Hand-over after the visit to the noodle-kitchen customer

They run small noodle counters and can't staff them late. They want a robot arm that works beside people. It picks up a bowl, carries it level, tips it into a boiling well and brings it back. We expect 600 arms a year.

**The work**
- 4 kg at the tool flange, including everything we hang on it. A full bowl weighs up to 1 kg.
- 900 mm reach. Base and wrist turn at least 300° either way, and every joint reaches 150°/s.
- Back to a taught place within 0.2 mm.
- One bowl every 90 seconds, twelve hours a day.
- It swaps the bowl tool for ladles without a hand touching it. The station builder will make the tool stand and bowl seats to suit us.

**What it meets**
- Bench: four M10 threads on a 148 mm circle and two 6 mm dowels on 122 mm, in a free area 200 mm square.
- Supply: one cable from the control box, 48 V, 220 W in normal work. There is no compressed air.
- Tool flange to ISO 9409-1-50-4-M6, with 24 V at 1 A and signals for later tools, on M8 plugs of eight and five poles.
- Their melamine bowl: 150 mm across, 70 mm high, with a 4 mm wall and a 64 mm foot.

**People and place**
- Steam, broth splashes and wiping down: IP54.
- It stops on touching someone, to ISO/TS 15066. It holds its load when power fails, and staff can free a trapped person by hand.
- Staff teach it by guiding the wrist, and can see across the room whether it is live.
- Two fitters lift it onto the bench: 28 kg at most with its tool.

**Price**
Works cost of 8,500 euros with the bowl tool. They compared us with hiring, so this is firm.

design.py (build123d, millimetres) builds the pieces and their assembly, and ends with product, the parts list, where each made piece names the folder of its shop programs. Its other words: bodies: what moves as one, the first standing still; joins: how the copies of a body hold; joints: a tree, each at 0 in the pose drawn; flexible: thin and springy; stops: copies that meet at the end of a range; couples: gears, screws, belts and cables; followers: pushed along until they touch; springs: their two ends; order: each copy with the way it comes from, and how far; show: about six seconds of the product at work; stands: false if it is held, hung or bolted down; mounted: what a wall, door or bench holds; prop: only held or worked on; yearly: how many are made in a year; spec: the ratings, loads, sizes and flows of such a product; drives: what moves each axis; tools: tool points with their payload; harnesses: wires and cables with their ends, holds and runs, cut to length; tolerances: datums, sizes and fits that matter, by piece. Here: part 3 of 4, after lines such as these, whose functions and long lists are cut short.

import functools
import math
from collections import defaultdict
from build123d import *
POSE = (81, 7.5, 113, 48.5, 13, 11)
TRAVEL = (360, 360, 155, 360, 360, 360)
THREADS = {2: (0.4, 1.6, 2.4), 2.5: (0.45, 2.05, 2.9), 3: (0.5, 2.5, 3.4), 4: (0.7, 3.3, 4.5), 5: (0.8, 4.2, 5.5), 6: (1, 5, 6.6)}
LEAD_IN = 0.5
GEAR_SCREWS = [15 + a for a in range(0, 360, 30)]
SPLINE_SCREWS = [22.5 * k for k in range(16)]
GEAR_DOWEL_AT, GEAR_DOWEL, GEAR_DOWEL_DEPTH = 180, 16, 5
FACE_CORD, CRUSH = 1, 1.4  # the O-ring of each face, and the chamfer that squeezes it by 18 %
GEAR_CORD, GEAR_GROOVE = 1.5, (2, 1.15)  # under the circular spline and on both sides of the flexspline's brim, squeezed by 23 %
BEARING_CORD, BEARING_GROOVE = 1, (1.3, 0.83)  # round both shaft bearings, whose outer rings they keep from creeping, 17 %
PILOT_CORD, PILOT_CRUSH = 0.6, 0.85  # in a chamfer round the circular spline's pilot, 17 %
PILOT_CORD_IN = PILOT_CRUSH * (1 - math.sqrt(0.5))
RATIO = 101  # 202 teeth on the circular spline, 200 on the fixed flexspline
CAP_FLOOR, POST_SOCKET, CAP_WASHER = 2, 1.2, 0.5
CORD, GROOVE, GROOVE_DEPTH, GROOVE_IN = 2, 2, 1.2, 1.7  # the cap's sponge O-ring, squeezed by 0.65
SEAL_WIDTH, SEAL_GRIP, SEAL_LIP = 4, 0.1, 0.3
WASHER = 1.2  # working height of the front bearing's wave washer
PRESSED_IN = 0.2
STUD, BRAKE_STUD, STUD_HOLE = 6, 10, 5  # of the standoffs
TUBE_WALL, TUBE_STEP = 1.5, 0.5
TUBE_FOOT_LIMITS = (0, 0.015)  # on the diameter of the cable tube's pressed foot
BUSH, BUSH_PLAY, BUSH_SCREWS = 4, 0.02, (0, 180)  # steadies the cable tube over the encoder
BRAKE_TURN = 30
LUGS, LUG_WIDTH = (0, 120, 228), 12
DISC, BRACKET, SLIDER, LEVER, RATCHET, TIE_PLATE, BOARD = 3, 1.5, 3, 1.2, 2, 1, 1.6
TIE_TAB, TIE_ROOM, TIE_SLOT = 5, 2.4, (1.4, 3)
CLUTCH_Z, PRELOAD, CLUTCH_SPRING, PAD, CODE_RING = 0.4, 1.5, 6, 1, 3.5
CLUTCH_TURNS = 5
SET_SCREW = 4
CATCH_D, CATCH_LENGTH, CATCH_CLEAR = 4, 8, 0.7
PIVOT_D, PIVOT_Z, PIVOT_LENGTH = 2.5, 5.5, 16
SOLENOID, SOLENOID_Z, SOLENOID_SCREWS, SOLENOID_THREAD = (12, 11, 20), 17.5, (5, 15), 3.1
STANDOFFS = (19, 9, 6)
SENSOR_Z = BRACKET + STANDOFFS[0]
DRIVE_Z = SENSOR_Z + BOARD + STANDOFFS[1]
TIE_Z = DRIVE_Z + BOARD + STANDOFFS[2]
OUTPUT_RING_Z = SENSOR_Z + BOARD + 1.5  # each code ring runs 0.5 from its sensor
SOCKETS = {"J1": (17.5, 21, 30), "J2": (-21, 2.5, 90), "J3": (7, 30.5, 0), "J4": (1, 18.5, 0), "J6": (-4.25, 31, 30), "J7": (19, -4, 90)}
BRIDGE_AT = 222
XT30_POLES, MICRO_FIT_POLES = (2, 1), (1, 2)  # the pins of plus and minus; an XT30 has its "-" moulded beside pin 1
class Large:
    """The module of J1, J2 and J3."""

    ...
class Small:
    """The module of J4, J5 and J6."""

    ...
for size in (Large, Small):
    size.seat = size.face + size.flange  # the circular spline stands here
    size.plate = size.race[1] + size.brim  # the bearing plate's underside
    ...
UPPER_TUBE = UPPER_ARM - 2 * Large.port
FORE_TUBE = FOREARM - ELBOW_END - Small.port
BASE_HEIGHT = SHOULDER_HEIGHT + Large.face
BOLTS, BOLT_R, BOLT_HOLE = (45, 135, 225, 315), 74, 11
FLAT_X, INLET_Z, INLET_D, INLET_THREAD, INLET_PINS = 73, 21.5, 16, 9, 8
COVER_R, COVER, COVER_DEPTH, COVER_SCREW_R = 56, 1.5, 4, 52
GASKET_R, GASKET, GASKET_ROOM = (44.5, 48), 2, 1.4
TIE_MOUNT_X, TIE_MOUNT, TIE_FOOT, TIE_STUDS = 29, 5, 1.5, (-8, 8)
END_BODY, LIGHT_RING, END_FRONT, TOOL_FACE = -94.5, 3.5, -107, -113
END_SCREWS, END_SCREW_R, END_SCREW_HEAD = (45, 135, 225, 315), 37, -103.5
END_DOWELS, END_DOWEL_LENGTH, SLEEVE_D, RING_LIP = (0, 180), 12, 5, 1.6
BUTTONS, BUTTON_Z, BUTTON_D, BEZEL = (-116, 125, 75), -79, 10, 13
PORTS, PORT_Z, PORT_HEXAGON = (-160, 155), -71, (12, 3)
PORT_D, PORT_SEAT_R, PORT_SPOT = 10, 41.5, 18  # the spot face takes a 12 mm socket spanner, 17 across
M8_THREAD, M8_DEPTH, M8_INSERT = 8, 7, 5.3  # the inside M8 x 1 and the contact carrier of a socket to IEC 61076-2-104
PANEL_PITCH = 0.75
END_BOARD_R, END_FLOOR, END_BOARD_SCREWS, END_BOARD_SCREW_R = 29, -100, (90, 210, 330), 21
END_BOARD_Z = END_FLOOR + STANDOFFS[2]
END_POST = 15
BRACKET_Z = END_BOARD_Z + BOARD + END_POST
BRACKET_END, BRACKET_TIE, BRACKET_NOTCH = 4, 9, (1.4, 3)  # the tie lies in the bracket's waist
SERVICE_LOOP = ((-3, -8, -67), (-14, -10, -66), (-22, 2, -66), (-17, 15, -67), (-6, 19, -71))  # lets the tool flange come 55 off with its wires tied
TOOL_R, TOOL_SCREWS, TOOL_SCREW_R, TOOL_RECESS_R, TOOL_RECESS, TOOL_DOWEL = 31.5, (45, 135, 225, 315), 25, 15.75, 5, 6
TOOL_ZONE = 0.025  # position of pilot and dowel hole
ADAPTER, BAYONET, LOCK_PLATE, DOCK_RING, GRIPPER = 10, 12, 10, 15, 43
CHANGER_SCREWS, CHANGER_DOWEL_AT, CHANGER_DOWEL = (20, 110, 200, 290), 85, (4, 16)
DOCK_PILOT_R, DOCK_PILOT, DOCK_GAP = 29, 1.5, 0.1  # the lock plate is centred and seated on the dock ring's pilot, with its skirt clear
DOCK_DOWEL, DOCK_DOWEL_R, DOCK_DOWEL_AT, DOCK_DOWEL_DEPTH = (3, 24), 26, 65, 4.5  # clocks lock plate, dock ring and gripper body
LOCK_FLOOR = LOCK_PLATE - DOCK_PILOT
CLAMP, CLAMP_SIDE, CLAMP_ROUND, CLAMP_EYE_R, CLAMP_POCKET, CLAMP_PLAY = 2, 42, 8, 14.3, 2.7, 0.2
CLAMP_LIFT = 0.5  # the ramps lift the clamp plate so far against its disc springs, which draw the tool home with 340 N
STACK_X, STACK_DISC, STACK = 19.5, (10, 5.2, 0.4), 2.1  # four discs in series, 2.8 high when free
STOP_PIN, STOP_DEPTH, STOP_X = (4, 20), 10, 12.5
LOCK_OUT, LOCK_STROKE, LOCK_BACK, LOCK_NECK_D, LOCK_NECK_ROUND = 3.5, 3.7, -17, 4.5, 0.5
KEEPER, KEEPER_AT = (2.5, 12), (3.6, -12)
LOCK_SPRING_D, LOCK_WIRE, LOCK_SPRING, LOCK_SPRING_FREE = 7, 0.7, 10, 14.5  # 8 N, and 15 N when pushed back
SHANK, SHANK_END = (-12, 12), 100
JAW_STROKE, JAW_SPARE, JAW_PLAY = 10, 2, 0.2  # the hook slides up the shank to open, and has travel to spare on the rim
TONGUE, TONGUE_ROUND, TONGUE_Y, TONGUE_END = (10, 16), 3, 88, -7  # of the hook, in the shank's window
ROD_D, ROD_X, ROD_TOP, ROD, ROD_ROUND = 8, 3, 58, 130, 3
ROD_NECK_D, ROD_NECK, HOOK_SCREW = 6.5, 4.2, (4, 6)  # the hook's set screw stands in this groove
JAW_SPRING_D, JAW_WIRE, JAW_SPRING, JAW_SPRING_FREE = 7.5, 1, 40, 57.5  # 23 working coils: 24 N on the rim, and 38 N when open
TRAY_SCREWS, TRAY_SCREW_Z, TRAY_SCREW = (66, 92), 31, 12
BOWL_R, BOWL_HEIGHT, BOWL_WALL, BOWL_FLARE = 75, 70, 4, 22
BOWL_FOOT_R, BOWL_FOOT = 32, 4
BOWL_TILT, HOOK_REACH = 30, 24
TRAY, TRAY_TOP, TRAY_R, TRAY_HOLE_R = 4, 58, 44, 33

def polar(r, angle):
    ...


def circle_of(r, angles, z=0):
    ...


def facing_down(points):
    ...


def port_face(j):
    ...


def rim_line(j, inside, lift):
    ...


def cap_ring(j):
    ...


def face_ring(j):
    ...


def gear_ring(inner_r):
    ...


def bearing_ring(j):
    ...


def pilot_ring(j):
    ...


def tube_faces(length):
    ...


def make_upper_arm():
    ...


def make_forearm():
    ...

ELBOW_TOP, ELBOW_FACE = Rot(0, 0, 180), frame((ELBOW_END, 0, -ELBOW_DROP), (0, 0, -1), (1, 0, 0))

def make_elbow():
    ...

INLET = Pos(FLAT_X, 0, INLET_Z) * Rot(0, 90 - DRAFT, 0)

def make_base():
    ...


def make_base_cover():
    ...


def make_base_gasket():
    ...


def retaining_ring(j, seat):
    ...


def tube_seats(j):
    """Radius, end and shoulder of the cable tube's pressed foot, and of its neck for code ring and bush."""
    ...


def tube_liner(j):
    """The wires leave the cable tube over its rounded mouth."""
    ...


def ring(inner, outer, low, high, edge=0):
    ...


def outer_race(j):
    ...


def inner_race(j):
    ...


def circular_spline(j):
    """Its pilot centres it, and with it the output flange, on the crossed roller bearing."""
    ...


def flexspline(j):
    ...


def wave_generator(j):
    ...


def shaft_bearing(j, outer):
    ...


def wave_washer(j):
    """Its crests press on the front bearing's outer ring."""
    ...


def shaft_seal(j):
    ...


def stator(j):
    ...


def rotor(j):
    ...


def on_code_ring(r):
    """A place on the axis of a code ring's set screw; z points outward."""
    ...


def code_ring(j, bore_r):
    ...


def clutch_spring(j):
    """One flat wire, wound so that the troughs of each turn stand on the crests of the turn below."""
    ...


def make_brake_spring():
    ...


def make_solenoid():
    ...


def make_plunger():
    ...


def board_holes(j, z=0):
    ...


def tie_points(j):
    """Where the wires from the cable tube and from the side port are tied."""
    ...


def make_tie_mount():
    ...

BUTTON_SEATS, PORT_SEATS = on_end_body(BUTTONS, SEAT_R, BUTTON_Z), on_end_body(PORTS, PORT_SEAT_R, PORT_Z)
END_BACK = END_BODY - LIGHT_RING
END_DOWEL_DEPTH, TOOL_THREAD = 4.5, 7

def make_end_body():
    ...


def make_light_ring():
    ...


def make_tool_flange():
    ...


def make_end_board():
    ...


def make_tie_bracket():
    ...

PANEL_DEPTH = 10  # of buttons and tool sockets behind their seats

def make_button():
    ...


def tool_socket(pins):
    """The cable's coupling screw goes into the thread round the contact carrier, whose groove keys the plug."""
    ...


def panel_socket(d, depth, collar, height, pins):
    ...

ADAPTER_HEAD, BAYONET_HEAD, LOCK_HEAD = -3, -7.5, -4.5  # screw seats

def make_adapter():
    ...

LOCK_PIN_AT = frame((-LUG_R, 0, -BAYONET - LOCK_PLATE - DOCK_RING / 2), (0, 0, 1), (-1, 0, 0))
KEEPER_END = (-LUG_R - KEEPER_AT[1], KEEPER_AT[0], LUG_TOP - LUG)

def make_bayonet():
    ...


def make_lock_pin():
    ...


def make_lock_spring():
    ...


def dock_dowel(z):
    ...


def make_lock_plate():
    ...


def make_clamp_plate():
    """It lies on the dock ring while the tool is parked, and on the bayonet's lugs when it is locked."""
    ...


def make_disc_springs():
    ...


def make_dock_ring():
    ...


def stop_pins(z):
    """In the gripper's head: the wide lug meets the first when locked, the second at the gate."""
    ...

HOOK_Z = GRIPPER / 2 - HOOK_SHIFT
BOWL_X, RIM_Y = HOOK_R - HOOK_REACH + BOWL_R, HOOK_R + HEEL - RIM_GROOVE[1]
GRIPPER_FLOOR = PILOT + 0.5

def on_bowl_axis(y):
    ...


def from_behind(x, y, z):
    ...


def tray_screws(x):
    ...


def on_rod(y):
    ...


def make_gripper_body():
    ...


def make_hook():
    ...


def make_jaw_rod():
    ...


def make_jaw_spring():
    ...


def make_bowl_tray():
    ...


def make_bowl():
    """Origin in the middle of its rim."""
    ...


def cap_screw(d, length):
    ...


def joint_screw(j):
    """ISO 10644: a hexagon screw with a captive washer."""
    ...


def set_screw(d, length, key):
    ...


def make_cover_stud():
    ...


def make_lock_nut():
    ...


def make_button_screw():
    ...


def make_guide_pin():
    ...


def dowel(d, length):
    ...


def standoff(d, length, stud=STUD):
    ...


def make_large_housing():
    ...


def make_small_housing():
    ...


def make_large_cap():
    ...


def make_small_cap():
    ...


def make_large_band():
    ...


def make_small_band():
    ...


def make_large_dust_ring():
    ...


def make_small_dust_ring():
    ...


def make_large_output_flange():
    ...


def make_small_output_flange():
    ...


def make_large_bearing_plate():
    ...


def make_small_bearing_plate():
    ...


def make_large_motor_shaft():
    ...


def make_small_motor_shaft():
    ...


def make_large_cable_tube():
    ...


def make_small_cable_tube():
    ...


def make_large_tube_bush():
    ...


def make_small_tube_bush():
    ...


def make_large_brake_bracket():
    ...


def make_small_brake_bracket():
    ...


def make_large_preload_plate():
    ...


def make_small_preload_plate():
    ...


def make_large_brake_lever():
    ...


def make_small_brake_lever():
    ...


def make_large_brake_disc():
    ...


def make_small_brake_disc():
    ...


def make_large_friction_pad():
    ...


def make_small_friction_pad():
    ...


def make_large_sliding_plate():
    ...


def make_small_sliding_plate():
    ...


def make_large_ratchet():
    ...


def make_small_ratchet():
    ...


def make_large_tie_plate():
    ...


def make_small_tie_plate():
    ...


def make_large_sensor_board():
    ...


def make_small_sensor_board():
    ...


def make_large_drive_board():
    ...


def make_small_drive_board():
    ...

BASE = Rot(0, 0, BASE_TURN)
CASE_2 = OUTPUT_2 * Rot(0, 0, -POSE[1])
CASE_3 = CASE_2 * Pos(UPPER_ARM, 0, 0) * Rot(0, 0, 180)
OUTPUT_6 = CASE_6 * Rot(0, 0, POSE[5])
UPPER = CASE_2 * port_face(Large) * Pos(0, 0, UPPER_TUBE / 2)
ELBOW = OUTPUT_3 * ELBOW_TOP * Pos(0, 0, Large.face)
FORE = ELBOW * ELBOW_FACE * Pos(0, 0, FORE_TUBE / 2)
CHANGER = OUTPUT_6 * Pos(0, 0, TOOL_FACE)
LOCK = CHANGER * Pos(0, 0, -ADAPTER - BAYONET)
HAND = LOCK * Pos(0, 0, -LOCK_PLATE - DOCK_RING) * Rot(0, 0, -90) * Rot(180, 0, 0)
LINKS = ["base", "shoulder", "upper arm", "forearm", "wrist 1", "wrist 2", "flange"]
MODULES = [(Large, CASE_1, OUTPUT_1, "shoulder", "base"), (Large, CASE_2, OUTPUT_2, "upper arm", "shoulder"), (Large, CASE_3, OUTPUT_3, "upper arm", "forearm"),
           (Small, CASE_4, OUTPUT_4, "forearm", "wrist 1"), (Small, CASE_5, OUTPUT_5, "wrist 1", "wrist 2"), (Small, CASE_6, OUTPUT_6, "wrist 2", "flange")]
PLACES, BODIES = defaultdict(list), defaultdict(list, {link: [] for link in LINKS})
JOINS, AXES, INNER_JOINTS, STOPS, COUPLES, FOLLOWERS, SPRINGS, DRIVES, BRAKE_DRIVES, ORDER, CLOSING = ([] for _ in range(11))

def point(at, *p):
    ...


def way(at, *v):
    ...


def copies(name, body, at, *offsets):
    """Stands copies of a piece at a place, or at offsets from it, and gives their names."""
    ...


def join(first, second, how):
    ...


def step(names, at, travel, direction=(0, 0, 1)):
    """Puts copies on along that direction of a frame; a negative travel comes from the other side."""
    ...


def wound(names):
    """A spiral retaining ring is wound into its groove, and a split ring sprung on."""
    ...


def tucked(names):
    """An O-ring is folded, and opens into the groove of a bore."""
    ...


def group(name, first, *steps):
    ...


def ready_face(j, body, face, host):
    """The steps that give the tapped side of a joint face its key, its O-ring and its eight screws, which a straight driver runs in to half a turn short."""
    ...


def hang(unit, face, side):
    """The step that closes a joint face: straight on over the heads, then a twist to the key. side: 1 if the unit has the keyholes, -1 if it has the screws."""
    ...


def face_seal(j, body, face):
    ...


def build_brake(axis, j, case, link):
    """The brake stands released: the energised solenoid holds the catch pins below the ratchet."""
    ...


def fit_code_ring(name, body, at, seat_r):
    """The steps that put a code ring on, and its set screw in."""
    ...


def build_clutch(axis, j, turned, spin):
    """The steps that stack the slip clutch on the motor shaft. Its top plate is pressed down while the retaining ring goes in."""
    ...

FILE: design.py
def build_module(k):
    """One joint module, built aside. Gives its group."""
    j, case, output, link, driven = MODULES[k]
    axis, n, spin = f"J{k + 1}", j.name, f"J{k + 1} rotor"
    shell, coils, plate, bore_clip, seal, cup, outer = (copies(f"{n} {p}", link, case)
                                                        for p in ("housing", "stator", "bearing plate", "bore retaining ring", "shaft seal", "flexspline", "outer race"))
    flange, tube, liner, spline, inner, washer = (copies(f"{n} {p}", driven, output) for p in ("output flange", "cable tube", "tube liner", "circular spline", "inner race", "wave washer"))
    turned = case * Rot(0, 0, BRAKE_TURN)
    shaft, shaft_clip, magnets, cam = (copies(f"{n} {p}", spin, turned) for p in ("motor shaft", "shaft retaining ring", "rotor", "wave generator"))
    pin = copies(f"{n} gear dowel", link, case, *circle_of(j.case_screw_r, [GEAR_DOWEL_AT], j.shoulder + GEAR_DOWEL_DEPTH - GEAR_DOWEL))
    rear, front = (copies(f"{n} bearing inner ring", spin, case, (0, 0, z)) + copies(f"{n} bearing outer ring", body, case, (0, 0, z))
                   for z, body in ((j.rear_bearing, link), (j.front_bearing, driven)))
    case_screws = copies(f"{n} gear screw", link, case, *facing_down(circle_of(j.case_screw_r, GEAR_SCREWS, j.race[0])))
    spline_screws = copies(f"{n} spline screw", driven, output, *facing_down(circle_of(j.spline_screw_r, SPLINE_SCREWS, j.spline_head)))
    sunk = GEAR_GROOVE[1] / 2
    spline_cord, pilot_cord = (copies(f"{n} {p} O-ring", driven, output, (0, 0, z)) for p, z in (("spline", j.seat - sunk), ("pilot", j.seat + j.spline + PILOT_CORD_IN)))
    plate_cord, race_cord = (copies(f"{n} brim O-ring", link, case, (0, 0, z)) for z in (j.plate + sunk, j.race[1] - sunk))
    rear_cord, front_cord = (copies(f"{n} bearing O-ring", body, case, (0, 0, z + j.bearing[2] / 2)) for z, body in ((j.rear_bearing, link), (j.front_bearing, driven)))
    level = lambda z: case * Pos(0, 0, j.brake + z)
    low, middle, high = (copies(name, link, level(z), *board_holes(j))
                         for name, z in (("Brake standoff", BRACKET), ("Board standoff", SENSOR_Z + BOARD), ("Top standoff", DRIVE_Z + BOARD)))
    sensors, drive, bush, ties = (copies(f"{n} {p}", link, level(z)) for p, z in (("sensor board", SENSOR_Z), ("drive board", DRIVE_Z), ("tube bush", TIE_Z - BUSH), ("tie plate", TIE_Z)))
    bush_screws = copies("Bush screw", link, level(TIE_Z + TIE_PLATE), *circle_of(j.bush_screw_r, BUSH_SCREWS))
    tie_screws = copies("Tie plate screw", link, level(TIE_Z + TIE_PLATE), *board_holes(j))
    posts = copies(f"{n} cap post", link, case, *circle_of(j.post_r, j.posts, j.deck))
    lid, cord = copies(f"{n} cap", link, case), copies(f"{n} cap O-ring", link, case)
    lid_washers, lid_screws = (copies(name, link, case, *circle_of(j.post_r, j.posts, j.deck + j.post + CAP_FLOOR + z)) for name, z in (("Sealing washer", 0), ("Button screw", CAP_WASHER)))
    strip, rubber = (copies(f"{n} {p}", driven, output, (0, 0, j.face + j.rim)) for p in ("dust ring", "band"))

    for a, b in ((coils, shell), (magnets, shaft)):
        join(a, b, "glue")
    for a, b in ((cam + rear[:1] + front[:1], shaft), (seal, plate), (tube, flange), (liner, tube), (pin, shell)):
        join(a, b, "press")
    sense = (1, -1, -1, 1, 1, 1)[k]
    AXES.append({"name": axis, "type": "hinge", "on": LINKS[k], "moves": LINKS[k + 1], "at": point(case, 0, 0, sum(j.race) / 2), "axis": way(case, 0, 0, sense),
                 "range": [-TRAVEL[k] - POSE[k], TRAVEL[k] - POSE[k]]})
    INNER_JOINTS.append({"name": spin, "type": "hinge", "on": link, "moves": spin, "at": point(case, 0, 0, j.rear_bearing), "axis": way(case, 0, 0, sense)})
    COUPLES.append({"follows": spin, "drive": axis, "ratio": RATIO if link == LINKS[k] else -RATIO, "between": cam + spline, "unit": True})
    DRIVES.append({"joint": axis, "by": coils + magnets, "rated": j.rated, "peak": j.peak, "speed": j.speed, "brake": True})

    shield = group(f"{axis} bearing plate", plate, tucked(rear_cord), step(plate_cord, case, -20))
    motor = group(f"{axis} shaft", shaft, step(rear, case, 70), wound(shaft_clip), step(shield, case, 75), wound(bore_clip), step(seal, case, 70), step(magnets, case, 60))
    outlet = group(f"{axis} flange", flange, step(tube, case, 20), step(liner, case, -15), step(washer, case, 130), tucked(front_cord), step(spline_cord, case, 130))
    steady = group(f"{axis} tie plate", ties, step(bush, case, -10), step(bush_screws, case, 15))
    brake = build_brake(axis, j, case, link)
    # The gear is meshed first. The wave generator then enters by the toothed end; it and the front bearing are pressed on against the shaft's free tail.
    unit = group(axis, shell, *[step(names, case, -140) for names in (pin, coils, motor, cup, race_cord, outer + inner, case_screws, pilot_cord, spline, cam, front, outlet, spline_screws)],
                 step(brake, case, 80), step(low, case, 80), *build_clutch(axis, j, turned, spin), step(sensors, case, 80),
                 *fit_code_ring(f"{n} output code ring", driven, turned * Pos(0, 0, j.brake + OUTPUT_RING_Z), tube_seats(j)[1][0]),
                 *[step(names, case, 80) for names in (middle, drive, high, steady, tie_screws, posts)], *ready_face(j, link, case * port_face(j), shell))
    CLOSING.extend([wound(strip), {"put": rubber, "in_place": "opened"}])  # the band is stretched over the dust ring
    CLOSING.extend([step(cord, case, 80), step(lid, case, 80), step(lid_washers, case, 15), step(lid_screws, case, 15)])
    return unit


def build_tube(name, j, link, at, length):
    CLOSING.extend({"put": copies(f"{j.name} band", link, at * end, (0, 0, j.rim)), "in_place": "opened"} for end in tube_faces(length))  # stretched on
    return copies(name, link, at)


def build_base():
    foot = copies("Base", "base", BASE)
    cover = copies("Base cover", "base", BASE, (0, 0, COVER_DEPTH - COVER))
    gasket = copies("Base gasket", "base", BASE, (0, 0, COVER_DEPTH + (GASKET_ROOM - GASKET) / 2))
    mount = copies("Tie mount", "base", BASE, (TIE_MOUNT_X, 0, COVER_DEPTH))
    studs, nuts = (copies(name, "base", BASE, *[(TIE_MOUNT_X, y, COVER_DEPTH + z) for y in TIE_STUDS]) for name, z in (("Cover stud", -COVER), ("Lock nut", TIE_FOOT)))
    join(studs, cover, "press")
    lid = group("base cover", cover, step(studs, BASE, -15), step(mount, BASE, 15), step(nuts, BASE, 15))
    screws = copies("Button screw", "base", BASE, *facing_down(circle_of(COVER_SCREW_R, BOLTS, COVER_DEPTH - COVER)))
    inlet = copies("Robot cable socket", "base", BASE * INLET)
    return group("foot", foot, step(inlet, BASE * INLET, 20), *[step(names, BASE, -15) for names in (gasket, lid, screws)],
                 *ready_face(Large, "base", BASE * Pos(0, 0, BASE_HEIGHT), foot))


def build_end_module():
    at = OUTPUT_6
    body, window, flange = (copies(name, "flange", at) for name in ("End body", "Light ring", "Tool flange"))
    holes = circle_of(END_BOARD_SCREW_R, END_BOARD_SCREWS)
    spacers = copies("Top standoff", "flange", at * Pos(0, 0, END_FLOOR), *holes)
    board = copies("End board", "flange", at, (0, 0, END_BOARD_Z))
    post, board_screws = (copies(name, "flange", at * Pos(0, 0, END_BOARD_Z + BOARD), *places) for name, places in (("End standoff", holes[:1]), ("Tie plate screw", holes[1:])))
    bracket = copies("Tie bracket", "flange", at, (0, 0, BRACKET_Z))
    bracket_screw = copies("Tie plate screw", "flange", at * Pos(0, 0, BRACKET_Z + TIE_PLATE), holes[0])
    screws = copies("Flange screw", "flange", at, *facing_down(circle_of(END_SCREW_R, END_SCREWS, END_SCREW_HEAD)))
    seats = zip(["Button"] * len(BUTTONS) + ["Digital socket", "Analogue socket"], BUTTON_SEATS + PORT_SEATS)
    panel = [step(copies(name, "flange", at * seat), at * seat, 15) for name, seat in seats]
    # Sleeves and dowels carry the tool's load past the light ring.
    sleeves = copies("Flange sleeve", "flange", at, *circle_of(END_SCREW_R, END_SCREWS, END_BACK))
    pins = copies("Flange dowel", "flange", at, *circle_of(END_SCREW_R, END_DOWELS, END_BODY + END_DOWEL_DEPTH - END_DOWEL_LENGTH))
    join(pins, body, "press")
    front_seal, rear_seal = (face_seal(Small, "flange", at * face) for face in (Pos(0, 0, END_BACK), *facing_down([(0, 0, END_BODY)])))
    front = group("tool flange", flange, *[step(names, at, 15) for names in (spacers, board, board_screws, post, bracket, bracket_screw, front_seal, window, rear_seal, sleeves)])
    return group("end module", body, *panel, step(pins, at, -15), step(front, at, -20), step(screws, at, -25), *ready_face(Small, "flange", at * Pos(0, 0, Small.face), body))


def build_changer():
    """The wrist's half of the tool changer. Gives the bayonet and its lock pin."""
    at = CHANGER * Pos(0, 0, -ADAPTER)
    guide = at * LOCK_PIN_AT
    adapter, bayonet = copies("Adapter", "flange", CHANGER), copies("Bayonet", "flange", at)
    pin = copies("Tool dowel", "flange", CHANGER, (TOOL_SCREW_R, 0, -7))
    key = copies("Changer dowel", "flange", at, *circle_of(TOOL_SCREW_R, [CHANGER_DOWEL_AT], -CHANGER_DOWEL[1] / 2))
    adapter_screws = copies("Adapter screw", "flange", CHANGER, *facing_down(circle_of(TOOL_SCREW_R, TOOL_SCREWS, ADAPTER_HEAD)))
    bayonet_screws = copies("Bayonet screw", "flange", at, *facing_down(circle_of(TOOL_SCREW_R, CHANGER_SCREWS, BAYONET_HEAD)))
    lock_pin, keeper = copies("Lock pin", "lock pin", guide), copies("Keeper pin", "flange", at, KEEPER_END)
    spring = copies("Lock spring", "flange", guide, (0, 0, LOCK_BACK - LOCK_SPRING))
    join(pin + key, adapter, "press")
    join(keeper, bayonet, "press")
    INNER_JOINTS.append({"name": "lock pin", "type": "slide", "on": "flange", "moves": "lock pin", "at": point(guide, 0, 0, 0), "axis": way(guide, 0, 0, -1), "range": [0, LOCK_STROKE]})
    STOPS.append({"joint": "lock pin", "at": LOCK_STROKE, "between": lock_pin + keeper})
    SPRINGS.append({"copy": spring[0], "from": ["flange", point(guide, 0, 0, LOCK_BACK - LOCK_SPRING)], "to": ["lock pin", point(guide, 0, 0, LOCK_BACK)]})
    halves = (group("adapter with dowels", adapter, step(pin, at, 15), step(key, at, -15)),
              group("bayonet with pin", bayonet, step(spring, guide, 45), step(lock_pin, guide, 35), step(keeper, at, -15)))
    ORDER.extend(step(names, at, -30) for names in (halves[0], adapter_screws, halves[1], bayonet_screws))
    return bayonet, lock_pin


def build_tool():
    bayonet, lock_pin = build_changer()
    lock, dock = copies("Lock plate", "tool", LOCK), copies("Dock ring", "tool", LOCK, (0, 0, -LOCK_PLATE))
    clamp = copies("Clamp plate", "tool", LOCK, (0, 0, CLAMP_LIFT - LOCK_FLOOR))  # it stays lifted while the tool turns
    stacks = copies("Disc springs", "tool", LOCK, *circle_of(STACK_X, (0, 180), CLAMP_LIFT + CLAMP - LOCK_FLOOR - PRESSED_IN))
    lock_screws = copies("Lock plate screw", "tool", LOCK, *circle_of(TOOL_SCREW_R, TOOL_SCREWS, LOCK_HEAD))
    key = copies("Dock dowel", "tool", LOCK, *dock_dowel((DOCK_PILOT - DOCK_RING - DOCK_DOWEL[1]) / 2 - LOCK_PLATE))
    body, tray = (copies(name, "tool", HAND) for name in ("Gripper body", "Bowl tray"))
    hook, rod = copies("Hook", "jaw", HAND), copies("Jaw rod", "jaw", HAND, on_rod(ROD_TOP))
    hook_screw = copies("Hook screw", "jaw", HAND, from_behind(ROD_X - ROD_NECK_D / 2 - HOOK_SCREW[1], TONGUE_Y, HOOK_Z))
    spring = copies("Jaw spring", "tool", HAND, on_rod(ROD_TOP - JAW_SPRING))
    stops = copies("Stop pin", "tool", HAND, *stop_pins(GRIPPER_FLOOR + STOP_DEPTH - STOP_PIN[1]))
    screws = copies("Tray screw", "tool", HAND, *tray_screws(SHANK[0] - TRAY))
    rim = HAND * on_bowl_axis(RIM_Y)
    bowl = copies("Bowl", "tool", rim)
    join(stops, body, "press")
    join(key, dock, "press")
    join(bowl, tray, "rests")
    twist = {"at": point(LOCK, 0, 0, 0), "axis": way(LOCK, 0, 0, 1)}
    INNER_JOINTS.append({"name": "tool", "type": "hinge", "on": "flange", "moves": "tool", **twist, "range": [0, 90], "after": {"lock pin": LOCK_STROKE}, "holds_by": lock_pin + dock})
    STOPS.extend({"joint": "tool", "at": angle, "between": [stop, *bayonet]} for stop, angle in zip(stops, (0, 90)))
    guide = HAND * on_rod(ROD_TOP)
    INNER_JOINTS.append({"name": "jaw", "type": "slide", "on": "tool", "moves": "jaw", "at": point(guide, 0, 0, 0), "axis": way(guide, 0, 0, -1), "range": [0, JAW_STROKE]})
    STOPS.extend({"joint": "jaw", "at": at, "between": hook + other} for at, other in ((0, bowl), (JAW_STROKE, body)))
    SPRINGS.append({"copy": spring[0], "from": ["tool", point(guide, 0, 0, -JAW_SPRING)], "to": ["jaw", point(guide, 0, 0, 0)]})
    keyed = group("dock ring with dowel", dock, step(key, LOCK, 25))
    socket = group("lock plate with springs", lock, step(stacks, LOCK, -10), step(clamp, LOCK, -10), step(keyed, LOCK, -10))
    tool = group("bowl hook", body, step(stops, LOCK, 15), step(socket, LOCK, 20), step(lock_screws, LOCK, 35), step(spring, guide, 90), step(hook, HAND, 50, (1, 0, 0)),
                 step(rod, guide, 60), step(hook_screw, HAND, -30, (1, 0, 0)), step(tray, guide, ROD), step(screws, HAND, -40, (1, 0, 0)))
    ORDER.append(step(tool, LOCK, -30) | {"turn": twist | {"angle": 90}, "aside": {lock_pin[0]: way(LOCK, LOCK_STROKE, 0, 0)}})
    ORDER.append({"put": bowl, "path": [way(rim, 0, 0, BOWL_FOOT + LEAD_IN), way(rim, 2 * TRAY_R, 0, 0)], "aside": dict.fromkeys(hook + rod + hook_screw, way(guide, 0, 0, -JAW_STROKE))})


def build_arm():
    """From the base outward; once a link hangs on its spigot and screws, an open torque spanner gives these their last half turn."""
    ORDER.append({"put": build_base()})
    for k, (j, case, output, link, _) in enumerate(MODULES):
        unit, port = build_module(k), case * port_face(j)
        ORDER.append(hang(unit, output, 1) if link == LINKS[k + 1] else hang(unit, port, -1))
        if case is CASE_2:
            ORDER.append(hang(build_tube("Upper arm", Large, link, UPPER, UPPER_TUBE), port, 1))
        if case is CASE_3:
            elbow = copies("Elbow", "forearm", ELBOW)
            unit = group("elbow", elbow, *ready_face(Large, "forearm", ELBOW * ELBOW_TOP, elbow), *ready_face(Small, "forearm", ELBOW * ELBOW_FACE, elbow))
            ORDER.append(hang(unit, ELBOW, -1))
            ORDER.append(hang(build_tube("Forearm", Small, "forearm", FORE, FORE_TUBE), ELBOW * ELBOW_FACE, 1))
    ORDER.append(hang(build_end_module(), OUTPUT_6, -1))
    ORDER.extend(CLOSING)
    build_tool()


build_arm()


# ---------------------------------------------------------------- wiring
# 5 V 0.5 A and 3.3 V 0.3 A are made on each drive board and on the end board; 24 V 1.5 A for the tool, fused, on the end board.
# J1 to J6, each on its own drive board: the motor on three half bridges ("Jn motor"; large 10.4 A, 12.7 A peak, small 2.3 A, 5.1 A peak),
# the brake solenoid behind a 0.5 A fuse, pulled in at 0.25 A one joint after the other and held chopped ("Jn brake"), and the motor's and the output's
# encoder in one BiSS chain ("Jn encoders").
# "Bus 1" to "Bus 7" carry the supply and EtherCAT's two twisted pairs, and as far as J6 the two stop rails, 48 V behind 1 A fuses, from the safety relay in the box.
# The emergency stop ramps the joints down and half a second later opens both rails, which no motor can feed. Either takes torque and brakes
# away without the firmware: GATE48 feeds the gate drivers and a switch in series with each solenoid, BRAKE48 the solenoids and the gate drivers' enable.
# End board: three buttons ("Buttons"), the light ring's LEDs, and the tool's inputs and outputs ("Digital port", "Analogue port").
# The bus wires are fine-stranded and lie loose in the joints that turn all round, so that each wire or unjacketed pair (lay 15) twists by itself.

HARNESSES = []
PAIRS = {"TXP": "orange", "TXN": "white", "RXP": "green", "RXN": "yellow"}
COLOURS = ("brown", "red", "orange", "yellow", "green", "blue", "violet", "black")
ENCODER_NETS = ("+5V", "GND", "MA", "SLO", "PRESET")
PORT_NETS = {"Digital": ("+24V", "DI0", "DI1", "DI2", "DO0", "DO1", "DO2", "GND"), "Analogue": ("+24V", "DI3", "DO3", "AI", "GND")}
BUS_SUPPLY = (("AWG16", 12), ("AWG16", 12), ("AWG16", 12), ("AWG20", 6.3), ("AWG20", 5.5), ("AWG20", 3.2), ("AWG22", 0.9))
BUS_LAID = ("@foot", "@J1", "@J2", "@J3", "@J4", "@J5", f"Tie plate screw-{len(PLACES['Tie plate screw'])}")
STOP_RAILS = {"GATE48": ("violet", 0.15), "BRAKE48": ("blue", 0.45)}
HOUSED_LAST = {"fitted_in_place": True}  # the crimped leads are threaded first, then pushed into their housing
SLEEVED = {"cover": "braid"}
WRIST_PLUG = {"amps": 7}  # a Micro-Fit of two poles with AWG20
MARKED = {"keyed": "a coloured sleeve tells in from out"}
# Free lengths, run by run
CUTS = {"Large motor": [122], "Large brake": [32], "Large encoders": [42], "Small motor": [122], "Small brake": [24], "Small encoders": [35],
        "Bus 1": [40, 213, 42, 58], "Bus 2": [48, 74, 216, 42, 58], "Bus 3": [50, 74, 456, 48, 79], "Bus 4": [56, 35, 594, 34, 52],
        "Bus 5": [31, 25, 156, 34, 52], "Bus 6": [31, 25, 156, 34, 52], "Bus 7": [31, 25, 186, 26, 25],
        "Buttons": [55, 30, 30], "Digital port": [42], "Analogue port": [38]}


def harness(name, cut, after, ends, holds, runs, wires, **more):
    runs = [{"via": [first, length, *rest], **words} for ((first, *rest), words), length in zip(runs, CUTS[cut])]
    HARNESSES.append({"name": name, "after": after, "ends": ends, "holds": holds, "runs": runs, "wires": wires, **more})


def of_module(k, piece):
    return f"{MODULES[k][0].name} {piece}-{k % 3 + 1}"


def leads(copy, at, pitch):
    """The wires that a bought unit comes with: they leave along z, side by side along y."""
    return {"on": copy, "by": "lead", "at": point(at, 0, 0, 0), "out": way(at, 0, 0, 1), "row": way(at, 0, 1, 0), "pitch": pitch}


def pin_to_pin(nets, size, amps, colours=COLOURS):
    return [[net, f"a.{n}", f"b.{n}", f"{size} {colour}", amps] for n, (net, colour) in enumerate(zip(nets, colours), 1)]


def wire_module(k):
    j, case, *_ = MODULES[k]
    name, after, top = f"J{k + 1}", f"Tie plate screw-{len(LUGS) * (k + 1)}", j.brake + TIE_Z + 9 * j.spread**2
    socket = lambda ref: {"board": of_module(k, "drive board"), "ref": ref}
    x, y = j.motor_leads
    winding = case * Pos(x, y, j.stack[1] + j.winding) * Rot(0, 0, math.degrees(math.atan2(y, x)))
    points = [point(case, j.notch[0] + 3.5, j.notch[1] + 4, j.brake + z) for z in (SENSOR_Z, TIE_Z)]
    if j is Large:
        points.append(point(case, j.tube_r, -j.bridge_r, top + 2))
    else:  # under the low cap the three leads leave their plug side by side, across its row
        points += [point(case, *polar(j.bridge_r + 9, BRIDGE_AT + a), top + z) for a, z in ((70, -1), (30, 0), (0, 3))]
    harness(f"{name} motor", f"{j.name} motor", after, {"a": leads(of_module(k, "stator"), winding, 1.5 * j.spread), "b": socket("J5") | HOUSED_LAST}, {}, [(["a", *points, "b"], {})],
            pin_to_pin("UVW", *(("AWG18 PTFE", 10.4) if j is Large else ("AWG22 PTFE", 2.3)), ("red", "white", "black")))
    coil = case * Rot(0, 0, BRAKE_TURN) * Pos(4.3, j.lever_r, j.brake + SOLENOID_Z + SOLENOID[2])
    harness(f"{name} brake", f"{j.name} brake", after, {"a": leads(f"Solenoid-{k + 1}", coil, 1.2), "b": socket("J6")}, {}, [(["a", "b"], {})],
            pin_to_pin(("COIL", "BRAKE"), "AWG28 PTFE", 0.07, ("red", "blue")))
    sensors = {"board": of_module(k, "sensor board"), "ref": "J1", "out": way(case, 1, 0, 0)}
    harness(f"{name} encoders", f"{j.name} encoders", of_module(k, "sensor board"), {"a": sensors, "b": socket("J7") | {"after": after}}, {},
            [(["a", point(case, j.notch[0] + 7, SOCKETS["J7"][1] * j.spread, j.brake + TIE_Z), "b"], {})], pin_to_pin(ENCODER_NETS, "AWG28 PTFE", 0.1))


def bus_side(k, tag, by_tube, data):
    """One end of a bus cable on a drive board: its two plugs, its tie, the points on the way out of the module, and the pins of plus and minus."""
    j, case, *_ = MODULES[k]
    (x, y, z), board = tie_points(j)[0 if by_tube else 1], of_module(k, "drive board")
    power = "J1" if not by_tube else "J8" if case is CASE_3 else "J2"
    rating, poles = (WRIST_PLUG, MICRO_FIT_POLES) if j is Small or power == "J8" else ({}, XT30_POLES)
    ends = {f"{tag}_power": {"board": board, "ref": power, **MARKED, **rating}, f"{tag}_data": {"board": board, "ref": data, **MARKED}}
    tie = {"tie": of_module(k, "tie plate"), "at": point(case, x, y, j.brake + TIE_Z + z), "along": way(case, 0, 0, 1)}
    points = [(0, 0, j.brake), (0, 0, j.face)] if by_tube else [(x + 2, y / 2, j.window[1] / 2), (j.port - j.boss, 0, 0)]
    return ends, {tag: tie}, [point(case, *p) for p in points], poles


def fitted_after(put, entries):
    return {name: entry | {"after": put} for name, entry in entries.items()}


def wire_bus(k):
    """The wires that feed module k, or after the last module the end board."""
    size, amps = BUS_SUPPLY[k]
    if k:
        ends, holds, points, poles = bus_side(k - 1, "up", k > 2, "J4")
        power, data = [f"up_power.{n}" for n in poles], "up_data"
    else:
        rear = BASE * INLET * Pos(0, 0, -INLET_THREAD) * Rot(180, 0, 0)
        ends = {"inlet": leads("Robot cable socket-1", rear, 2) | {"pins": {str(n + 1): point(rear, *polar(INLET_D / 4, 360 * n / INLET_PINS), 0) for n in range(INLET_PINS)}}}
        holds = {"up": {"tie": "Tie mount-1", "at": point(BASE, TIE_MOUNT_X, 0, COVER_DEPTH + TIE_MOUNT + TIE_ROOM), "along": way(BASE, 1, 0, 0)}}
        points, power, data = [], ("inlet.7", "inlet.8"), "inlet"
    if k < len(MODULES):
        far_ends, far_holds, far_points, far_poles = bus_side(k, "down", k < 2, "J3")
        far_ends, far_holds = (fitted_after(f"@J{k + 1}", entries) for entries in (far_ends, far_holds))
    else:  # plugged and tied on the bare tool flange, and drawn up J6's cable tube as the end module is hung
        far_ends = {"down_power": {"board": "End board-1", "ref": "J1", **WRIST_PLUG}, "down_data": {"board": "End board-1", "ref": "J2"}}
        far_poles = MICRO_FIT_POLES
        far_holds = {"down": {"tie": "Tie bracket-1", "at": point(OUTPUT_6, 0, BRACKET_TIE, BRACKET_Z + TIE_PLATE + TIE_ROOM), "along": way(OUTPUT_6, 0, 1, 0)}}
        far_points = [point(OUTPUT_6, *p) for p in SERVICE_LOOP[::-1]]
        ends, holds = (fitted_after("@end module", entries) for entries in (ends, holds))
    runs = [([end, "up"], {}) for end in ends] + [(["up", *points, *far_points[::-1], "down"], SLEEVED if k in (2, 3) else {})] + [(["down", end], {}) for end in far_ends]
    supply = "WRIST48>" * (k == 3) + "+48V"
    wires = [[net, pin, f"down_power.{n}", f"{size} PTFE flex {colour}", amps] for net, pin, n, colour in zip((supply, "GND"), power, far_poles, ("red", "black"))]
    if k < len(MODULES):
        wires += [[rail, f"{data}.{n}", f"down_data.{n}", f"AWG28 PTFE flex {colour}", load] for n, (rail, (colour, load)) in enumerate(STOP_RAILS.items(), len(PAIRS) + 1)]
    wires += [[f"OUT_{line}>" * (k > 0) + f"IN_{line}", f"{data}.{n}", f"down_data.{n}", f"AWG30 PTFE flex {colour}, twisted pair {line[:2]}", 0.03]
              for n, (line, colour) in enumerate(PAIRS.items(), 1)]
    harness(f"Bus {k + 1}", f"Bus {k + 1}", BUS_LAID[k], ends | far_ends, holds | far_holds, runs, wires)


def wire_end_module():
    rear = lambda seat: OUTPUT_6 * seat * Pos(0, 0, -PANEL_DEPTH) * Rot(180, 0, 0)
    keys = {f"key{n}": leads(f"Button-{n}", rear(seat), 2) | {"by": "solder"} for n, seat in enumerate(BUTTON_SEATS, 1)}
    wires = [[net, f"key{n}.{pin}", f"b.{2 * n - 2 + pin}", f"AWG28 PTFE {colour}", 0.01] for n in (1, 2, 3) for pin, net, colour in ((1, f"KEY{n}", COLOURS[n]), (2, "GND", "black"))]
    harness("Buttons", "Buttons", "@tool flange", keys | {"b": {"board": "End board-1", "ref": "J3"}}, {}, [([key, "b"], {}) for key in keys], wires)
    for (kind, nets), seat, ref in zip(PORT_NETS.items(), PORT_SEATS, ("J4", "J5")):
        ends = {"a": leads(f"{kind} socket-1", rear(seat), 0.95), "b": {"board": "End board-1", "ref": ref} | HOUSED_LAST}
        wires = [[net, *rest, 1.5 if net in ("+24V", "GND") else amps] for net, *rest, amps in pin_to_pin(nets, "AWG26 PTFE", 0.1)]
        harness(f"{kind} port", f"{kind} port", "@tool flange", ends, {}, [(["a", "b"], {})], wires)


for module in range(len(MODULES)):
    wire_module(module)
for cable in range(len(BUS_SUPPLY)):
    wire_bus(cable)
wire_end_module()


def every(name, piece):
    return [place * piece for place in PLACES[name]]


if __name__ == "__main__":
    assembly = Compound(children=[
        *every("Base", make_base()),  # Base
        *every("Base cover", make_base_cover()),  # Base cover
        *every("Base gasket", make_base_gasket()),  # Base gasket
        *every("Upper arm", make_upper_arm()),  # Upper arm
        *every("Elbow", make_elbow()),  # Elbow
        *every("Forearm", make_forearm()),  # Forearm
        *every("Large housing", make_large_housing()),  # Large housing
        *every("Large cap", make_large_cap()),  # Large cap
        *every("Large band", make_large_band()),  # Large band
        *every("Large dust ring", make_large_dust_ring()),  # Large dust ring
        *every("Large output flange", make_large_output_flange()),  # Large output flange
        *every("Large bearing plate", make_large_bearing_plate()),  # Large bearing plate
        *every("Large motor shaft", make_large_motor_shaft()),  # Large motor shaft
        *every("Large cable tube", make_large_cable_tube()),  # Large cable tube
        *every("Large tube bush", make_large_tube_bush()),  # Large tube bush
        *every("Large brake bracket", make_large_brake_bracket()),  # Large brake bracket
        *every("Large preload plate", make_large_preload_plate()),  # Large preload plate
        *every("Large brake lever", make_large_brake_lever()),  # Large brake lever
        *every("Large brake disc", make_large_brake_disc()),  # Large brake disc
        *every("Large friction pad", make_large_friction_pad()),  # Large friction pad
        *every("Large sliding plate", make_large_sliding_plate()),  # Large sliding plate
        *every("Large ratchet", make_large_ratchet()),  # Large ratchet
        *every("Large tie plate", make_large_tie_plate()),  # Large tie plate
        *every("Large sensor board", make_large_sensor_board()),  # Large sensor board
        *every("Large drive board", make_large_drive_board()),  # Large drive board
        *every("Large stator", stator(Large)),  # Large stator
        *every("Large rotor", rotor(Large)),  # Large rotor
        *every("Large flexspline", flexspline(Large)),  # Large flexspline
        *every("Large circular spline", circular_spline(Large)),  # Large circular spline
        *every("Large wave generator", wave_generator(Large)),  # Large wave generator
        *every("Large outer race", outer_race(Large)),  # Large outer race
        *every("Large inner race", inner_race(Large)),  # Large inner race
        *every("Large wave washer", wave_washer(Large)),  # Large wave washer
        *every("Large clutch spring", clutch_spring(Large)),  # Large clutch spring
        *every("Large shaft retaining ring", retaining_ring(Large, "shaft")),  # Large shaft retaining ring
        *every("Large bore retaining ring", retaining_ring(Large, "bore")),  # Large bore retaining ring
        *every("Large clutch retaining ring", retaining_ring(Large, "clutch")),  # Large clutch retaining ring
        *every("Large tube liner", tube_liner(Large)),  # Large tube liner
        *every("Large shaft seal", shaft_seal(Large)),  # Large shaft seal
        *every("Large motor code ring", code_ring(Large, Large.tail_r)),  # Large motor code ring
        *every("Large output code ring", code_ring(Large, Large.tube_r - TUBE_STEP)),  # Large output code ring
        *every("Large bearing inner ring", shaft_bearing(Large, False)),  # Large bearing inner ring
        *every("Large bearing outer ring", shaft_bearing(Large, True)),  # Large bearing outer ring
        *every("Large cap O-ring", cap_ring(Large)),  # Large cap O-ring
        *every("Large face O-ring", face_ring(Large)),  # Large face O-ring
        *every("Large spline O-ring", gear_ring(Large.spline_cord_r)),  # Large spline O-ring
        *every("Large brim O-ring", gear_ring(Large.brim_cord_r)),  # Large brim O-ring
        *every("Large pilot O-ring", pilot_ring(Large)),  # Large pilot O-ring
        *every("Large bearing O-ring", bearing_ring(Large)),  # Large bearing O-ring
        *every("Large cap post", standoff(3, Large.post)),  # Large cap post

        *every("Large gear screw", cap_screw(Large.gear_screw, Large.case_screw)),  # Large gear screw
        *every("Large spline screw", cap_screw(Large.gear_screw, Large.spline_screw)),  # Large spline screw
        *every("Large joint screw", joint_screw(Large)),  # Large joint screw
        *every("Large dowel", dowel(Large.dowel, Large.dowel_length)),  # Large dowel
        *every("Large gear dowel", dowel(Large.dowel, GEAR_DOWEL)),  # Large gear dowel
        *every("Small housing", make_small_housing()),  # Small housing
        *every("Small cap", make_small_cap()),  # Small cap
        *every("Small band", make_small_band()),  # Small band
        *every("Small dust ring", make_small_dust_ring()),  # Small dust ring
        *every("Small output flange", make_small_output_flange()),  # Small output flange
        *every("Small bearing plate", make_small_bearing_plate()),  # Small bearing plate
        *every("Small motor shaft", make_small_motor_shaft()),  # Small motor shaft
        *every("Small cable tube", make_small_cable_tube()),  # Small cable tube
        *every("Small tube bush", make_small_tube_bush()),  # Small tube bush
        *every("Small brake bracket", make_small_brake_bracket()),  # Small brake bracket
        *every("Small preload plate", make_small_preload_plate()),  # Small preload plate
        *every("Small brake lever", make_small_brake_lever()),  # Small brake lever
        *every("Small brake disc", make_small_brake_disc()),  # Small brake disc
        *every("Small friction pad", make_small_friction_pad()),  # Small friction pad
        *every("Small sliding plate", make_small_sliding_plate()),  # Small sliding plate
        *every("Small ratchet", make_small_ratchet()),  # Small ratchet
        *every("Small tie plate", make_small_tie_plate()),  # Small tie plate
        *every("Small sensor board", make_small_sensor_board()),  # Small sensor board
        *every("Small drive board", make_small_drive_board()),  # Small drive board
        *every("Small stator", stator(Small)),  # Small stator
        *every("Small rotor", rotor(Small)),  # Small rotor
        *every("Small flexspline", flexspline(Small)),  # Small flexspline
        *every("Small circular spline", circular_spline(Small)),  # Small circular spline
        *every("Small wave generator", wave_generator(Small)),  # Small wave generator
        *every("Small outer race", outer_race(Small)),  # Small outer race
        *every("Small inner race", inner_race(Small)),  # Small inner race
        *every("Small wave washer", wave_washer(Small)),  # Small wave washer
        *every("Small clutch spring", clutch_spring(Small)),  # Small clutch spring
        *every("Small shaft retaining ring", retaining_ring(Small, "shaft")),  # Small shaft retaining ring
        *every("Small bore retaining ring", retaining_ring(Small, "bore")),  # Small bore retaining ring
        *every("Small clutch retaining ring", retaining_ring(Small, "clutch")),  # Small clutch retaining ring
        *every("Small tube liner", tube_liner(Small)),  # Small tube liner
        *every("Small shaft seal", shaft_seal(Small)),  # Small shaft seal
        *every("Small motor code ring", code_ring(Small, Small.tail_r)),  # Small motor code ring
        *every("Small output code ring", code_ring(Small, Small.tube_r - TUBE_STEP)),  # Small output code ring
        *every("Small bearing inner ring", shaft_bearing(Small, False)),  # Small bearing inner ring
        *every("Small bearing outer ring", shaft_bearing(Small, True)),  # Small bearing outer ring
        *every("Small cap O-ring", cap_ring(Small)),  # Small cap O-ring
        *every("Small face O-ring", face_ring(Small)),  # Small face O-ring
        *every("Small spline O-ring", gear_ring(Small.spline_cord_r)),  # Small spline O-ring
        *every("Small brim O-ring", gear_ring(Small.brim_cord_r)),  # Small brim O-ring
        *every("Small pilot O-ring", pilot_ring(Small)),  # Small pilot O-ring
        *every("Small bearing O-ring", bearing_ring(Small)),  # Small bearing O-ring
        *every("Small cap post", standoff(3, Small.post)),  # Small cap post
        *every("Small gear screw", cap_screw(Small.gear_screw, Small.case_screw)),  # Small gear screw
        *every("Small spline screw", cap_screw(Small.gear_screw, Small.spline_screw)),  # Small spline screw
        *every("Small joint screw", joint_screw(Small)),  # Small joint screw
        *every("Small dowel", dowel(Small.dowel, Small.dowel_length)),  # Small dowel
        *every("Small gear dowel", dowel(Small.dowel, GEAR_DOWEL)),  # Small gear dowel
        *every("Brake spring", make_brake_spring()),  # Brake spring
        *every("Guide pin", make_guide_pin()),  # Guide pin
        *every("Solenoid", make_solenoid()),  # Solenoid
        *every("Plunger", make_plunger()),  # Plunger
        *every("End body", make_end_body()),  # End body
        *every("Light ring", make_light_ring()),  # Light ring
        *every("Tool flange", make_tool_flange()),  # Tool flange
        *every("End board", make_end_board()),  # End board
        *every("Button", make_button()),  # Button
        *every("Adapter", make_adapter()),  # Adapter
        *every("Bayonet", make_bayonet()),  # Bayonet
        *every("Lock pin", make_lock_pin()),  # Lock pin
        *every("Lock spring", make_lock_spring()),  # Lock spring
        *every("Lock plate", make_lock_plate()),  # Lock plate
        *every("Clamp plate", make_clamp_plate()),  # Clamp plate
        *every("Disc springs", make_disc_springs()),  # Disc springs
        *every("Dock ring", make_dock_ring()),  # Dock ring
        *every("Gripper body", make_gripper_body()),  # Gripper body
        *every("Hook", make_hook()),  # Hook
        *every("Jaw rod", make_jaw_rod()),  # Jaw rod
        *every("Jaw spring", make_jaw_spring()),  # Jaw spring
        *every("Bowl tray", make_bowl_tray()),  # Bowl tray
        *every("Bowl", make_bowl()),  # Bowl
        *every("Button screw", make_button_screw()),  # Button screw
        *every("Sealing washer", ring(1.6, 3.5, 0, CAP_WASHER)),  # Sealing washer
        *every("Catch pin", dowel(CATCH_D, CATCH_LENGTH)),  # Catch pin
        *every("Pivot pin", dowel(PIVOT_D, PIVOT_LENGTH)),  # Pivot pin
        *every("Tool dowel", dowel(TOOL_DOWEL, 12)),  # Tool dowel
        *every("Changer dowel", dowel(*CHANGER_DOWEL)),  # Changer dowel
        *every("Dock dowel", dowel(*DOCK_DOWEL)),  # Dock dowel
        *every("Keeper pin", dowel(*KEEPER)),  # Keeper pin
        *every("Stop pin", dowel(*STOP_PIN)),  # Stop pin
        *every("End standoff", standoff(2.5, END_POST)),  # End standoff
        *every("Brake standoff", standoff(2.5, STANDOFFS[0], BRAKE_STUD)),  # Brake standoff
        *every("Board standoff", standoff(2.5, STANDOFFS[1])),  # Board standoff
        *every("Top standoff", standoff(2.5, STANDOFFS[2])),  # Top standoff
        *every("Tie mount", make_tie_mount()),  # Tie mount
        *every("Cover stud", make_cover_stud()),  # Cover stud
        *every("Lock nut", make_lock_nut()),  # Lock nut
        *every("Tie bracket", make_tie_bracket()),  # Tie bracket
        *every("Digital socket", tool_socket(8)),  # Digital socket
        *every("Analogue socket", tool_socket(5)),  # Analogue socket
        *every("Robot cable socket", panel_socket(INLET_D, INLET_THREAD, 22, 18, INLET_PINS)),  # Robot cable socket
        *every("Solenoid screw", cap_screw(2, 4)),  # Solenoid screw
        *every("Bush screw", cap_screw(2, 5)),  # Bush screw
        *every("Set screw", set_screw(2, SET_SCREW, 0.9)),  # Set screw
        *every("Tie plate screw", cap_screw(2.5, 5)),  # Tie plate screw
        *every("Flange screw", cap_screw(3, 16)),  # Flange screw
        *every("Flange sleeve", ring(1.6, SLEEVE_D / 2, 0, LIGHT_RING)),  # Flange sleeve
        *every("Flange dowel", dowel(Small.dowel, END_DOWEL_LENGTH)),  # Flange dowel
        *every("Adapter screw", cap_screw(6, 10)),  # Adapter screw
        *every("Bayonet screw", cap_screw(4, 16)),  # Bayonet screw
        *every("Lock plate screw", cap_screw(4, 30)),  # Lock plate screw
        *every("Hook screw", set_screw(*HOOK_SCREW, 2)),  # Hook screw
        *every("Tray screw", cap_screw(4, TRAY_SCREW)),  # Tray screw
    ])


def made(name, material, finish, **more):
    return {name: {"folder": name.lower().replace(" ", "_"), "material": material, "finish": finish, **more}}


def thread(male, d, start, end, pitch=None):
    return {"male": male, "d": d, "pitch": pitch or THREADS[d][0], "from": list(start), "to": list(end)}


def hexagon_post(d, length, stud=STUD):
    return {"bought": f"hexagon standoff M{d} x {length}, male and female, stud {stud}", "material": "free-cutting steel 11SMnPb30", "finish": "zinc steel",
            "threads": [thread(True, d, (0, 0, 0), (0, 0, -stud)), thread(False, d, (0, 0, length), (0, 0, length - STUD_HOLE))]}


def springy(name):
    return {"bought": name, "material": "spring steel", "finish": "blackened steel", "flexible": True}


def wave_spring(kind, fitted, waves, strip, free, newtons):
    return springy(f"{kind}, {waves} waves, {strip} thick, {free} high when free, {newtons} N at {fitted}")


def nitrile_ring(inner_r, cord):
    return {"bought": f"ORING {2 * inner_r:g}x{cord:g}", "material": "rubber NBR", "finish": "black rubber"}


def magnetic_ring(j, hub, bore_r, grams):
    tracks = f"nonius tracks of {j.pole_pairs} and {j.pole_pairs - 1} pole pairs, master poles {j.pole} wide"
    return {"bought": f"magnetic code ring, {tracks}, {2 * j.code_r} mm, on a hub of {hub} for a set screw", "finish": "#4a3a30 plastic", "grams": grams,
            "threads": [thread(False, 2, *(on_code_ring(r).position for r in (j.code_r, bore_r)))]}


def panel_part(name, d, pitch, depth, grams):
    return {"bought": name, "finish": "stainless steel", "grams": grams, "threads": [thread(True, d, (0, 0, 0), (0, 0, -depth), pitch)]}


def tool_port(rating):
    socket, mouth = panel_part(f"M8 panel socket, female, {rating}, with gasket and leads", PORT_D, PANEL_PITCH, PANEL_DEPTH, 6), PORT_HEXAGON[1]
    socket["threads"].append(thread(False, M8_THREAD, (0, 0, mouth), (0, 0, mouth - M8_DEPTH), 1))
    return socket


def dowel_position(face, pilot_r, inward):
    """Pilot and dowel hole of an ISO 9409-1 face lie so closely that both fits go in together."""
    pilot, hole = [0, pilot_r, face + 1.5], [TOOL_SCREW_R, 0, face + 3 * inward]
    return {"datums": [[-TOOL_SCREW_R, 0, face], pilot], "features": [{"at": at, "position": TOOL_ZONE} for at in (pilot, hole)]}


def tube_fit(j):
    """The cable tube carries the output's code ring, so it is tight in the flange at both limits."""
    foot_r, low, high = tube_seats(j)[0]
    return {f"{j.name} {name}": {"features": [{"at": [0, r, (low + high) / 2], "size": limits}]}
            for name, r, limits in (("cable tube", foot_r, list(TUBE_FOOT_LIMITS)), ("output flange", 0, "H7"))}


WHITE, DARK = "#f1eee8", "#3b3734 anodised"
BRAKE_SOLENOID = "open-frame push solenoid, 5 mm stroke, 48 V 1.2 W holding, 12 W to pull in"


def module_pieces(j, gear_size, ratings, motor, bearing, grams):
    n = j.name
    gear, races = f"strain wave gear set, hat type, size {gear_size}, ratio 100, {ratings}", f"sealed crossed roller bearing for gear size {gear_size}"
    steel = lambda name, weight, finish="steel": {"bought": name, "material": "bearing steel 100Cr6", "finish": finish, "grams": weight}
    low = j.seat + j.spline
    return {
        **made(f"{n} housing", "aluminium A356", f"{WHITE} paint", inside="aluminium"),
        **made(f"{n} cap", "PC-ABS", f"{WHITE} plastic"),
        **made(f"{n} band", "rubber NBR", "black rubber"),
        **made(f"{n} dust ring", "acetal (POM)", "white plastic", flexible=True),
        **made(f"{n} output flange", "aluminium 6061-T6", "aluminium"),
        **made(f"{n} bearing plate", "aluminium 6061-T6", "aluminium"),
        **made(f"{n} motor shaft", "alloy steel 42CrMo4", "steel"),
        **made(f"{n} cable tube", "aluminium 6061-T6", "aluminium"),
        **made(f"{n} tube bush", "acetal (POM)", "white plastic"),
        **made(f"{n} brake bracket", "steel DC01", "zinc steel"),
        **made(f"{n} preload plate", "stainless steel 304", "stainless steel"),
        **made(f"{n} brake lever", "steel DC01", "zinc steel"),
        **made(f"{n} brake disc", "steel DC01", "zinc steel"),
        **made(f"{n} friction pad", "phenolic laminate", "#6b4a2b plastic"),
        **made(f"{n} sliding plate", "wear steel 450 HB", "blackened steel"),
        **made(f"{n} ratchet", "steel C45", "blackened steel"),
        **made(f"{n} tie plate", "steel DC01", "zinc steel"),
        **made(f"{n} sensor board", "FR4", "green plastic"),
        **made(f"{n} drive board", "FR4", "green plastic"),
        f"{n} stator": {"bought": motor, "finish": "copper", "grams": grams[0]},
        f"{n} rotor": {"bought": motor, "finish": "steel", "grams": grams[1]},
        f"{n} flexspline": steel(gear, grams[2]),
        f"{n} circular spline": steel(gear, grams[3], "blackened steel"),
        f"{n} wave generator": steel(gear, grams[4]),
        f"{n} outer race": steel(races, grams[5]),
        f"{n} inner race": steel(races, grams[6]) | {
            "threads": [thread(False, j.gear_screw, (x, y, low), (x, y, low + j.spline_thread + 2)) for x, y, _ in circle_of(j.spline_screw_r, SPLINE_SCREWS)]},
        f"{n} bearing inner ring": steel(bearing, grams[7]),
        f"{n} bearing outer ring": steel(bearing, grams[8]),
        f"{n} wave washer": wave_spring(f"wave washer for a {2 * j.bearing[1]:g} mm bearing seat", WASHER, *j.washer),
        f"{n} clutch spring": wave_spring(f"crest-to-crest wave spring of {CLUTCH_TURNS} turns for a {2 * j.tail_r} mm shaft", CLUTCH_SPRING, *j.clutch_spring),
        f"{n} shaft retaining ring": springy(f"spiral retaining ring for a {2 * j.bearing[0]} mm shaft"),
        f"{n} bore retaining ring": springy(f"spiral retaining ring for a {2 * j.bearing[1]:g} mm bore"),
        f"{n} clutch retaining ring": springy(f"spiral retaining ring for a {2 * j.tail_r} mm shaft"),
        f"{n} tube liner": {"bought": f"flanged plastic bush for a {2 * (j.tube_r - TUBE_WALL):g} mm bore", "material": "PA6", "finish": "white plastic"},
        f"{n} shaft seal": {"bought": f"radial shaft seal {2 * j.bearing[0]} x {2 * j.seal_r:g} x {SEAL_WIDTH}", "material": "rubber NBR", "finish": "black rubber"},
        f"{n} cap O-ring": {"bought": f"O-ring {round(rim_line(j, GROOVE_IN, 0).length / math.pi - CORD - 1)} x {CORD} of closed-cell silicone sponge", "material": "foam", "finish": "black rubber"},
        f"{n} face O-ring": nitrile_ring(j.spigot_r, FACE_CORD),
        f"{n} spline O-ring": nitrile_ring(j.spline_cord_r, GEAR_CORD),
        f"{n} brim O-ring": nitrile_ring(j.brim_cord_r, GEAR_CORD),
        f"{n} pilot O-ring": nitrile_ring(j.register_r, PILOT_CORD),
        f"{n} bearing O-ring": nitrile_ring(j.bearing[1], BEARING_CORD),
        f"{n} motor code ring": magnetic_ring(j, "steel", j.tail_r, grams[9]),
        f"{n} output code ring": magnetic_ring(j, "aluminium", j.tube_r - TUBE_STEP, grams[10]),
        f"{n} cap post": hexagon_post(3, j.post),
        f"{n} gear screw": {"bought": f"ISO4762 M{j.gear_screw}x{j.case_screw}"},
        f"{n} spline screw": {"bought": f"ISO4762 M{j.gear_screw}x{j.spline_screw}"},
        f"{n} joint screw": {"bought": f"hexagon screw M{j.screw} x {j.screw_length} with captive washer, to ISO 10644", "material": "bolt steel 23MnB4", "finish": "zinc steel",
                             "threads": [thread(True, j.screw, (0, 0, 0), (0, 0, j.screw_washer[1] - j.screw_length))]},
        f"{n} dowel": {"bought": f"ISO2338 {j.dowel}x{j.dowel_length}"},
        f"{n} gear dowel": {"bought": f"ISO2338 {j.dowel}x{GEAR_DOWEL}"},
    }


LEVEL, POUR = BOWL_TILT - POSE[5], 105  # of J6

product = {
    "name": "Six-axis collaborative arm with bowl hook",
    "yearly": 600,
    "pieces": {
        **module_pieces(Large, 25, "high torque, 87 N m rated, 140 highest average, 204 peak, 369 momentary", "frameless brushless motor 85 x 22, 48 V 500 W, 1.6 N m, 3100 rpm",
                        "ball bearing 6806-2RS C3 with contact seals, 30 x 42 x 7", (640, 230, 110, 200, 130, 520, 380, 11, 15, 43, 23)),
        **module_pieces(Small, 17, "24 N m rated, 39 highest average, 54 peak, 108 momentary", "frameless brushless motor 60 x 12, 48 V 120 W, 0.3 N m, 3800 rpm",
                        "ball bearing 6704-2RS C3 with contact seals, 20 x 27 x 4", (180, 50, 50, 80, 50, 210, 130, 3, 3, 15, 9)),
        **made("Base", "aluminium A356", "#8d8a88 paint"),  # all castings are heat treated to T6 before machining
        **made("Base cover", "stainless steel 304", "stainless steel"),
        **made("Base gasket", "foam", "black rubber"),  # closed-cell EPDM
        **made("Upper arm", "aluminium A356", f"{WHITE} paint"),
        **made("Elbow", "aluminium A356", f"{WHITE} paint"),
        **made("Forearm", "aluminium A356", f"{WHITE} paint"),
        **made("Brake spring", "spring steel", "steel"),
        **made("End body", "aluminium 6061-T6", "aluminium"),
        **made("Light ring", "copolyester", "#8f9cf0 plastic"),
        **made("Tool flange", "aluminium 6061-T6", "aluminium"),
        **made("End board", "FR4", "green plastic"),
        **made("Tie bracket", "steel DC01", "zinc steel"),
        **made("Adapter", "aluminium 6061-T6", DARK),
        **made("Bayonet", "stainless steel 420", "blackened steel"),
        **made("Lock pin", "stainless steel 420", "stainless steel"),
        **made("Lock spring", "stainless steel 304", "stainless steel"),
        **made("Lock plate", "aluminium 6061-T6", DARK),
        **made("Clamp plate", "stainless steel 420", "stainless steel"),
        **made("Dock ring", "stainless steel 303", "stainless steel"),
        **made("Gripper body", "aluminium 6061-T6", DARK),
        **made("Hook", "aluminium 6061-T6", DARK),
        **made("Jaw rod", "stainless steel 303", "stainless steel"),
        **made("Jaw spring", "stainless steel 304", "stainless steel"),
        **made("Bowl tray", "aluminium 5052-H32", DARK),
        "Bowl": {"bought": f"melamine noodle bowl {2 * BOWL_R} mm", "material": "melamine", "finish": "black plastic", "prop": True},
        "Solenoid": {"bought": BRAKE_SOLENOID, "finish": "zinc steel", "grams": 11,
                     "threads": [thread(False, 2, (0, SOLENOID[1] / 2, z), (0, SOLENOID[1] / 2 - SOLENOID_THREAD, z)) for z in SOLENOID_SCREWS]},
        "Plunger": {"bought": BRAKE_SOLENOID, "finish": "steel", "grams": 2},
